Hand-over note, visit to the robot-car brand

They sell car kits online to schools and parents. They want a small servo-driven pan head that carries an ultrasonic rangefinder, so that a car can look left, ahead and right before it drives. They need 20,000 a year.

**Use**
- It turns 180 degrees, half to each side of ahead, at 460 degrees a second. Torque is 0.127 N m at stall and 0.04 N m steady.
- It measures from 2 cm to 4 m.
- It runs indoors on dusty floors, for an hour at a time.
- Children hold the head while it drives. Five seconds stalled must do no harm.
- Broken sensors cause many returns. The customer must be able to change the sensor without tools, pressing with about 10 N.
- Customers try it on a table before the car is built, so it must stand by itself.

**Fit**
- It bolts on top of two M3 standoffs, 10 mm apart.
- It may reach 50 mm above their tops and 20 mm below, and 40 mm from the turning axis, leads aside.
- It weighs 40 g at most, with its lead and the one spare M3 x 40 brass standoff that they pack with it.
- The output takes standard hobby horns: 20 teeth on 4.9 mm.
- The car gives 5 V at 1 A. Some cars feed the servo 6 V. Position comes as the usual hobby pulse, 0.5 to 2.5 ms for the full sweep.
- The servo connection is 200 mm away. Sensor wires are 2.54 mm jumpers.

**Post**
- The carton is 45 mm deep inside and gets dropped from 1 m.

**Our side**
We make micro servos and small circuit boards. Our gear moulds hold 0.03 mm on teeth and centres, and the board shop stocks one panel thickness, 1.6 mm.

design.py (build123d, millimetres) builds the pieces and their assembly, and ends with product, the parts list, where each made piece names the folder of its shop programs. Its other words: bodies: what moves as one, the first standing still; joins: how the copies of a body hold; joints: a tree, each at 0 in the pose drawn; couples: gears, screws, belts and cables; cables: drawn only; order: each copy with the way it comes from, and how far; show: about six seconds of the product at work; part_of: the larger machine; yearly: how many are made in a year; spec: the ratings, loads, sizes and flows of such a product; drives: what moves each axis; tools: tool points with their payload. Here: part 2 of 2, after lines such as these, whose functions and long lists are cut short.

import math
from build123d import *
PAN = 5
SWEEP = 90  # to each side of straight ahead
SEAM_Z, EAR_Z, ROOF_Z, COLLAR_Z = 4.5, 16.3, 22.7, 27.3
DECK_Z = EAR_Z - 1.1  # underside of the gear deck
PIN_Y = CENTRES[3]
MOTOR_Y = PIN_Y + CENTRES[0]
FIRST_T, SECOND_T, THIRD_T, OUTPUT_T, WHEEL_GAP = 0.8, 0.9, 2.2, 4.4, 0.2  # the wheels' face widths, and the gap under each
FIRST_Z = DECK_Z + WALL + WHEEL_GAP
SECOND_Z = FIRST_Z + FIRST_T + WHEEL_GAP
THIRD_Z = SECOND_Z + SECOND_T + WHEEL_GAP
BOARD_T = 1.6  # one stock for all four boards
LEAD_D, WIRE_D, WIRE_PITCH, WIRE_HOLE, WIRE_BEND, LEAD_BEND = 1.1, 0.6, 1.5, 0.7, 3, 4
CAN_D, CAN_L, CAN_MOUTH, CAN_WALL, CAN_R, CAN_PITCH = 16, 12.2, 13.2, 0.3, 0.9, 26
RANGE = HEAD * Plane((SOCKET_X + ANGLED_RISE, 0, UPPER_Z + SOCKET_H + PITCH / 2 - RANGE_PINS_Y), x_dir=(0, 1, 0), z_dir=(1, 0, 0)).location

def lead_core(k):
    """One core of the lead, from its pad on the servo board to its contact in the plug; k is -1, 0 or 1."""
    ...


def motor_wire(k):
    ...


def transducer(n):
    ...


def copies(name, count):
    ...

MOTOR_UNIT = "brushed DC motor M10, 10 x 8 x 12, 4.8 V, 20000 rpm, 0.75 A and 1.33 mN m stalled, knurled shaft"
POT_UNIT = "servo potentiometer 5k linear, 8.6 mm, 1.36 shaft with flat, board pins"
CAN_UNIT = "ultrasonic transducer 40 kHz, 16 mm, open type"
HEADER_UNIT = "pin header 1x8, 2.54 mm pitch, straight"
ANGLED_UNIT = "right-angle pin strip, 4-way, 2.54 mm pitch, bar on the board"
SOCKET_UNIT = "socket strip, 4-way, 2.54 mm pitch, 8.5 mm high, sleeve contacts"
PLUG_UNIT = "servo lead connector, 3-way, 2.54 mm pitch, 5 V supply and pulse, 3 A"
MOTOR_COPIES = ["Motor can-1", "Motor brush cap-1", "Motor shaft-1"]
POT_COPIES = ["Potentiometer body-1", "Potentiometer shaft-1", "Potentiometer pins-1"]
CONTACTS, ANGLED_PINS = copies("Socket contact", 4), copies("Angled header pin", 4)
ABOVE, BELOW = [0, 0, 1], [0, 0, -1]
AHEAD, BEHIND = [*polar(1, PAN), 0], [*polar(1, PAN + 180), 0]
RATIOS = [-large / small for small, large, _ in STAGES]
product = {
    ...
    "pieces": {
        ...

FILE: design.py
        "Ear screw": {"bought": "TAPPING 2x8", "finish": "nickel"},
        "Centre screw": {"bought": "TAPPING 2x6.5", "finish": "nickel"},
        "Horn screw": {"bought": "TAPPING 1.2x4", "finish": "blackened steel"},
        "Motor can": {"bought": MOTOR_UNIT, "material": "steel", "finish": "zinc steel", "grams": 3.3},
        "Motor brush cap": {"bought": MOTOR_UNIT, "material": "PA6", "finish": "black plastic", "grams": 0.15},
        "Motor shaft": {"bought": MOTOR_UNIT, "material": "steel", "finish": "steel", "grams": 0.1},
        "Potentiometer body": {"bought": POT_UNIT, "material": "PA6", "finish": "black plastic", "grams": 0.35},
        "Potentiometer shaft": {"bought": POT_UNIT, "material": "brass", "finish": "brass", "grams": 0.14},
        "Potentiometer pins": {"bought": POT_UNIT, "material": "brass", "finish": "tin", "grams": 0.012},
        "Header bar": {"bought": HEADER_UNIT, "material": "pbt, glass-filled", "finish": "black plastic", "grams": 0.16},
        "Header pins": {"bought": HEADER_UNIT, "material": "brass", "finish": "nickel", "grams": 0.32},
        "Socket strip": {"bought": SOCKET_UNIT, "material": "pbt, glass-filled", "finish": "black plastic", "grams": 0.15},
        "Socket contact": {"bought": SOCKET_UNIT, "material": "phosphor bronze", "finish": "gold", "grams": 0.005},
        "Angled header bar": {"bought": ANGLED_UNIT, "material": "pbt, glass-filled", "finish": "black plastic", "grams": 0.08},
        "Angled header pin": {"bought": ANGLED_UNIT, "material": "brass", "finish": "nickel", "grams": 0.054},
        "Crystal": {"bought": "quartz crystal 8 MHz, HC-49/S", "material": "steel", "finish": "nickel", "grams": 0.5},
        "Transducer can": {"bought": CAN_UNIT, "material": "aluminium", "finish": "aluminium", "grams": 0.55},
        "Transducer mesh": {"bought": CAN_UNIT, "material": "steel", "finish": "black paint", "grams": 0.1},
        "Transducer base": {"bought": CAN_UNIT, "material": "pbt, glass-filled", "finish": "black plastic", "grams": 0.85},
        "Transducer pin": {"bought": CAN_UNIT, "material": "brass", "finish": "tin", "grams": 0.05},
        "Transducer cushion": {"bought": CAN_UNIT, "material": "silicone", "finish": "white rubber", "grams": 0.02},
        "Transducer piezo": {"bought": CAN_UNIT, "material": "piezo ceramic", "finish": "silver", "grams": 0.09},
        "Transducer cone": {"bought": CAN_UNIT, "material": "aluminium", "finish": "aluminium", "grams": 0.16},
        "Plug housing": {"bought": PLUG_UNIT, "material": "PA6", "finish": "black plastic", "grams": 0.2},
        "Plug contact": {"bought": PLUG_UNIT, "material": "phosphor bronze", "finish": "gold", "grams": 0.06},
    },
    "bodies": {
        "frame": ["Base plate-1", "Bottom cover-1", "Middle case-1", "Top cover-1"],
        "head": ["Output gear-1", "Potentiometer shaft-1", "Horn-1", "Centre screw-1", *copies("Horn screw", 2), "Upper board-1", "Header bar-1", "Header pins-1",
                 "Socket strip-1", *CONTACTS, "Rangefinder board-1", "Angled header bar-1", *ANGLED_PINS, "Crystal-1", *transducer(1), *transducer(2)],
        "third gear": ["Third gear-1"],
        "second gear": ["Second gear-1"],
        "first gear": ["First gear-1"],
        "rotor": ["Motor shaft-1", "Motor pinion-1"],
    },
    "joins": [
        ["Gear pin-1", "Middle case-1", "press"],
        ["Potentiometer body-1", "Middle case-1", "press"],
        ["Potentiometer pins-1", "Servo board-1", "solder"],
        ["Motor pinion-1", "Motor shaft-1", "press"],
        *[[name, "Middle case-1", "glue"] for name in copies("Label", 2)],  # self-adhesive; each laps the seam onto the bottom cover too
        ["Header bar-1", "Header pins-1", "press"],
        *[["Angled header bar-1", name, "press"] for name in ANGLED_PINS],
        ["Header pins-1", "Upper board-1", "solder"],
        *[[name, "Upper board-1", "solder"] for name in CONTACTS],
        *[[name, "Rangefinder board-1", "solder"] for name in ANGLED_PINS],
        ["Crystal-1", "Rangefinder board-1", "solder"],
        *[[name, "Rangefinder board-1", "solder"] for name in copies("Transducer pin", 4)],
        *[[pin, contact, "press"] for pin, contact in zip(ANGLED_PINS, CONTACTS)],  # spring contacts, which plug and unplug by hand
    ],
    "joints": [
        {"name": "pan", "type": "hinge", "on": "frame", "moves": "head", "at": [0, 0, COLLAR_Z], "axis": ABOVE, "range": [-SWEEP - PAN, SWEEP - PAN]},
        {"name": "third gear", "type": "hinge", "on": "frame", "moves": "third gear", "at": [0, PIN_Y, THIRD_Z + THIRD_T], "axis": ABOVE},
        {"name": "second gear", "type": "hinge", "on": "frame", "moves": "second gear", "at": [0, 0, SECOND_Z + SECOND_T], "axis": ABOVE},
        {"name": "first gear", "type": "hinge", "on": "frame", "moves": "first gear", "at": [0, PIN_Y, FIRST_Z + FIRST_T], "axis": ABOVE},
        {"name": "rotor", "type": "hinge", "on": "frame", "moves": "rotor", "at": [0, MOTOR_Y, DECK_Z], "axis": ABOVE},
    ],
    "couples": [
        {"follows": "third gear", "drive": "pan", "ratio": RATIOS[3], "between": ["Third gear-1", "Output gear-1"]},
        {"follows": "second gear", "drive": "third gear", "ratio": RATIOS[2], "between": ["Second gear-1", "Third gear-1"]},
        {"follows": "first gear", "drive": "second gear", "ratio": RATIOS[1], "between": ["First gear-1", "Second gear-1"]},
        {"follows": "rotor", "drive": "first gear", "ratio": RATIOS[0], "between": ["Motor pinion-1", "First gear-1"]},
    ],
    # At 4.8 V the motor stalls at 1.33 mN m; 138 : 1 and 70% through four stages make that 0.129 N m.
    # The controller shortens its pulses on a higher supply, so that the motor gets 4.8 V at most, and holds the 870 degrees a second of the free motor to 460.
    "drives": [{"joint": "pan", "by": ["Motor can-1", "Motor shaft-1"], "rated": 0.04, "peak": 0.127, "speed": 460, "brake": False}],
    "tools": [{"on": "Rangefinder board-1", "at": list((RANGE * Pos(0, 0, BOARD_T + CAN_L)).position), "payload_kg": 0.009}],
    # Servo rail: 4.8 to 6 V from the car, 0.09 A running and 0.75 A stalled, by the plug and the red and brown cores to the servo board.
    #   The plug goes on the car's board or, on a 5 V car, on header pins 5 to 7 (ground, supply, pulse), with the pulse coming in at pin 8.
    #   Motor: the servo board's H-bridge (1.8 A), by two white wires. Controller and potentiometer: 4.2 to 5.4 V behind a diode;
    #   the potentiometer stands on the board, and its three pins join that supply and the controller's analogue input.
    #   Position pulse: the orange core to the controller. There is no brake, fan or stop button: the car cuts the supply.
    # Sensor rail: 5 V, 15 mA from the car at header pins 1 and 4, with trigger and echo at 2 and 3, by the upper board's tracks and
    #   the socket to the rangefinder board, which drives the transmitter and amplifies the receiver.
    "cables": [
        *[{"d": LEAD_D, "finish": finish, "through": lead_core(k)} for k, finish in ((-1, "#7a2418 plastic"), (0, "#d01414 plastic"), (1, "#f86a10 plastic"))],
        *[{"d": WIRE_D, "finish": "white plastic", "through": motor_wire(k)} for k in range(2)],
    ],
    "order": [
        {"group": "motor", "steps": [{"put": MOTOR_COPIES}, {"put": ["Motor pinion-1"], "from": ABOVE, "travel": 5}]},
        {"group": "control", "steps": [{"put": ["Servo board-1"]}, {"put": POT_COPIES, "from": ABOVE, "travel": 5}]},
        {"group": "lid", "steps": [
            {"put": ["Base plate-1"]},
            {"put": ["Top cover-1"], "from": ABOVE, "travel": 10},
            {"put": copies("Ear screw", 2), "from": ABOVE, "travel": 20},
        ]},
        {"group": "platform", "steps": [
            {"put": ["Upper board-1"]},
            {"put": ["Header bar-1", "Header pins-1"], "from": ABOVE, "travel": 8},
            {"put": ["Socket strip-1", *CONTACTS], "from": ABOVE, "travel": 8},
            {"put": ["Horn-1"], "from": ABOVE, "travel": 15},
            {"put": copies("Horn screw", 2), "from": ABOVE, "travel": 15},
        ]},
        {"group": "rangefinder", "steps": [
            {"put": ["Rangefinder board-1"]},
            {"put": ["Crystal-1"], "from": AHEAD, "travel": 8},
            {"put": transducer(1), "from": AHEAD, "travel": 10},
            {"put": transducer(2), "from": AHEAD, "travel": 10},
            {"put": ["Angled header bar-1", *ANGLED_PINS], "from": BEHIND, "travel": 8},
        ]},
        {"put": ["Middle case-1"]},
        {"put": ["Gear pin-1"], "from": ABOVE, "travel": 8},
        {"put": ["@control", "@motor"], "from": BELOW, "travel": 22},  # lead and motor wires are soldered on first, in the nest that carries both in
        {"put": ["Bottom cover-1"], "from": BELOW, "travel": 14},  # from here the case stands on it, and it backs the potentiometer and the motor
        {"put": ["First gear-1"], "from": ABOVE, "travel": 12},
        {"put": ["Second gear-1"], "from": ABOVE, "travel": 12},
        {"put": ["Third gear-1"], "from": ABOVE, "travel": 12},
        {"put": ["Output gear-1"], "from": ABOVE, "travel": 10},  # the potentiometer's flat is set to mid-travel beforehand
        {"put": ["@lid"], "from": ABOVE, "travel": 22},
        {"put": copies("Case screw", 4), "from": BELOW, "travel": 24},
        {"put": ["Label-1"], "from": [1, 0, 0], "travel": 8},
        {"put": ["Label-2"], "from": [-1, 0, 0], "travel": 8},
        {"put": ["@platform"], "from": ABOVE, "travel": 12},
        {"put": ["Centre screw-1"], "from": ABOVE, "travel": 15},
        {"put": ["@rangefinder"], "from": ABOVE, "travel": 12},
        {"put": ["Plug housing-1", *copies("Plug contact", 3)], "from": ABOVE, "travel": 10},  # it comes crimped on the servo's lead
    ],
    "show": [
        {"move": {"pan": SWEEP - PAN}, "seconds": 1.2},
        {"move": {"pan": SWEEP - PAN}, "seconds": 0.4},
        {"move": {"pan": -PAN}, "seconds": 1.1},
        {"move": {"pan": -SWEEP - PAN}, "seconds": 1.1},
        {"move": {"pan": -SWEEP - PAN}, "seconds": 0.4},
        {"move": {"pan": 0}, "seconds": 1.4},
    ],
    # The mass is without the spare standoff, which the customer packs.
    "spec": {"grams": 30, "volts": 5, "watts": 3.8, "loads": [{"joint": "pan", "newton_metres": 0.127}]},
}
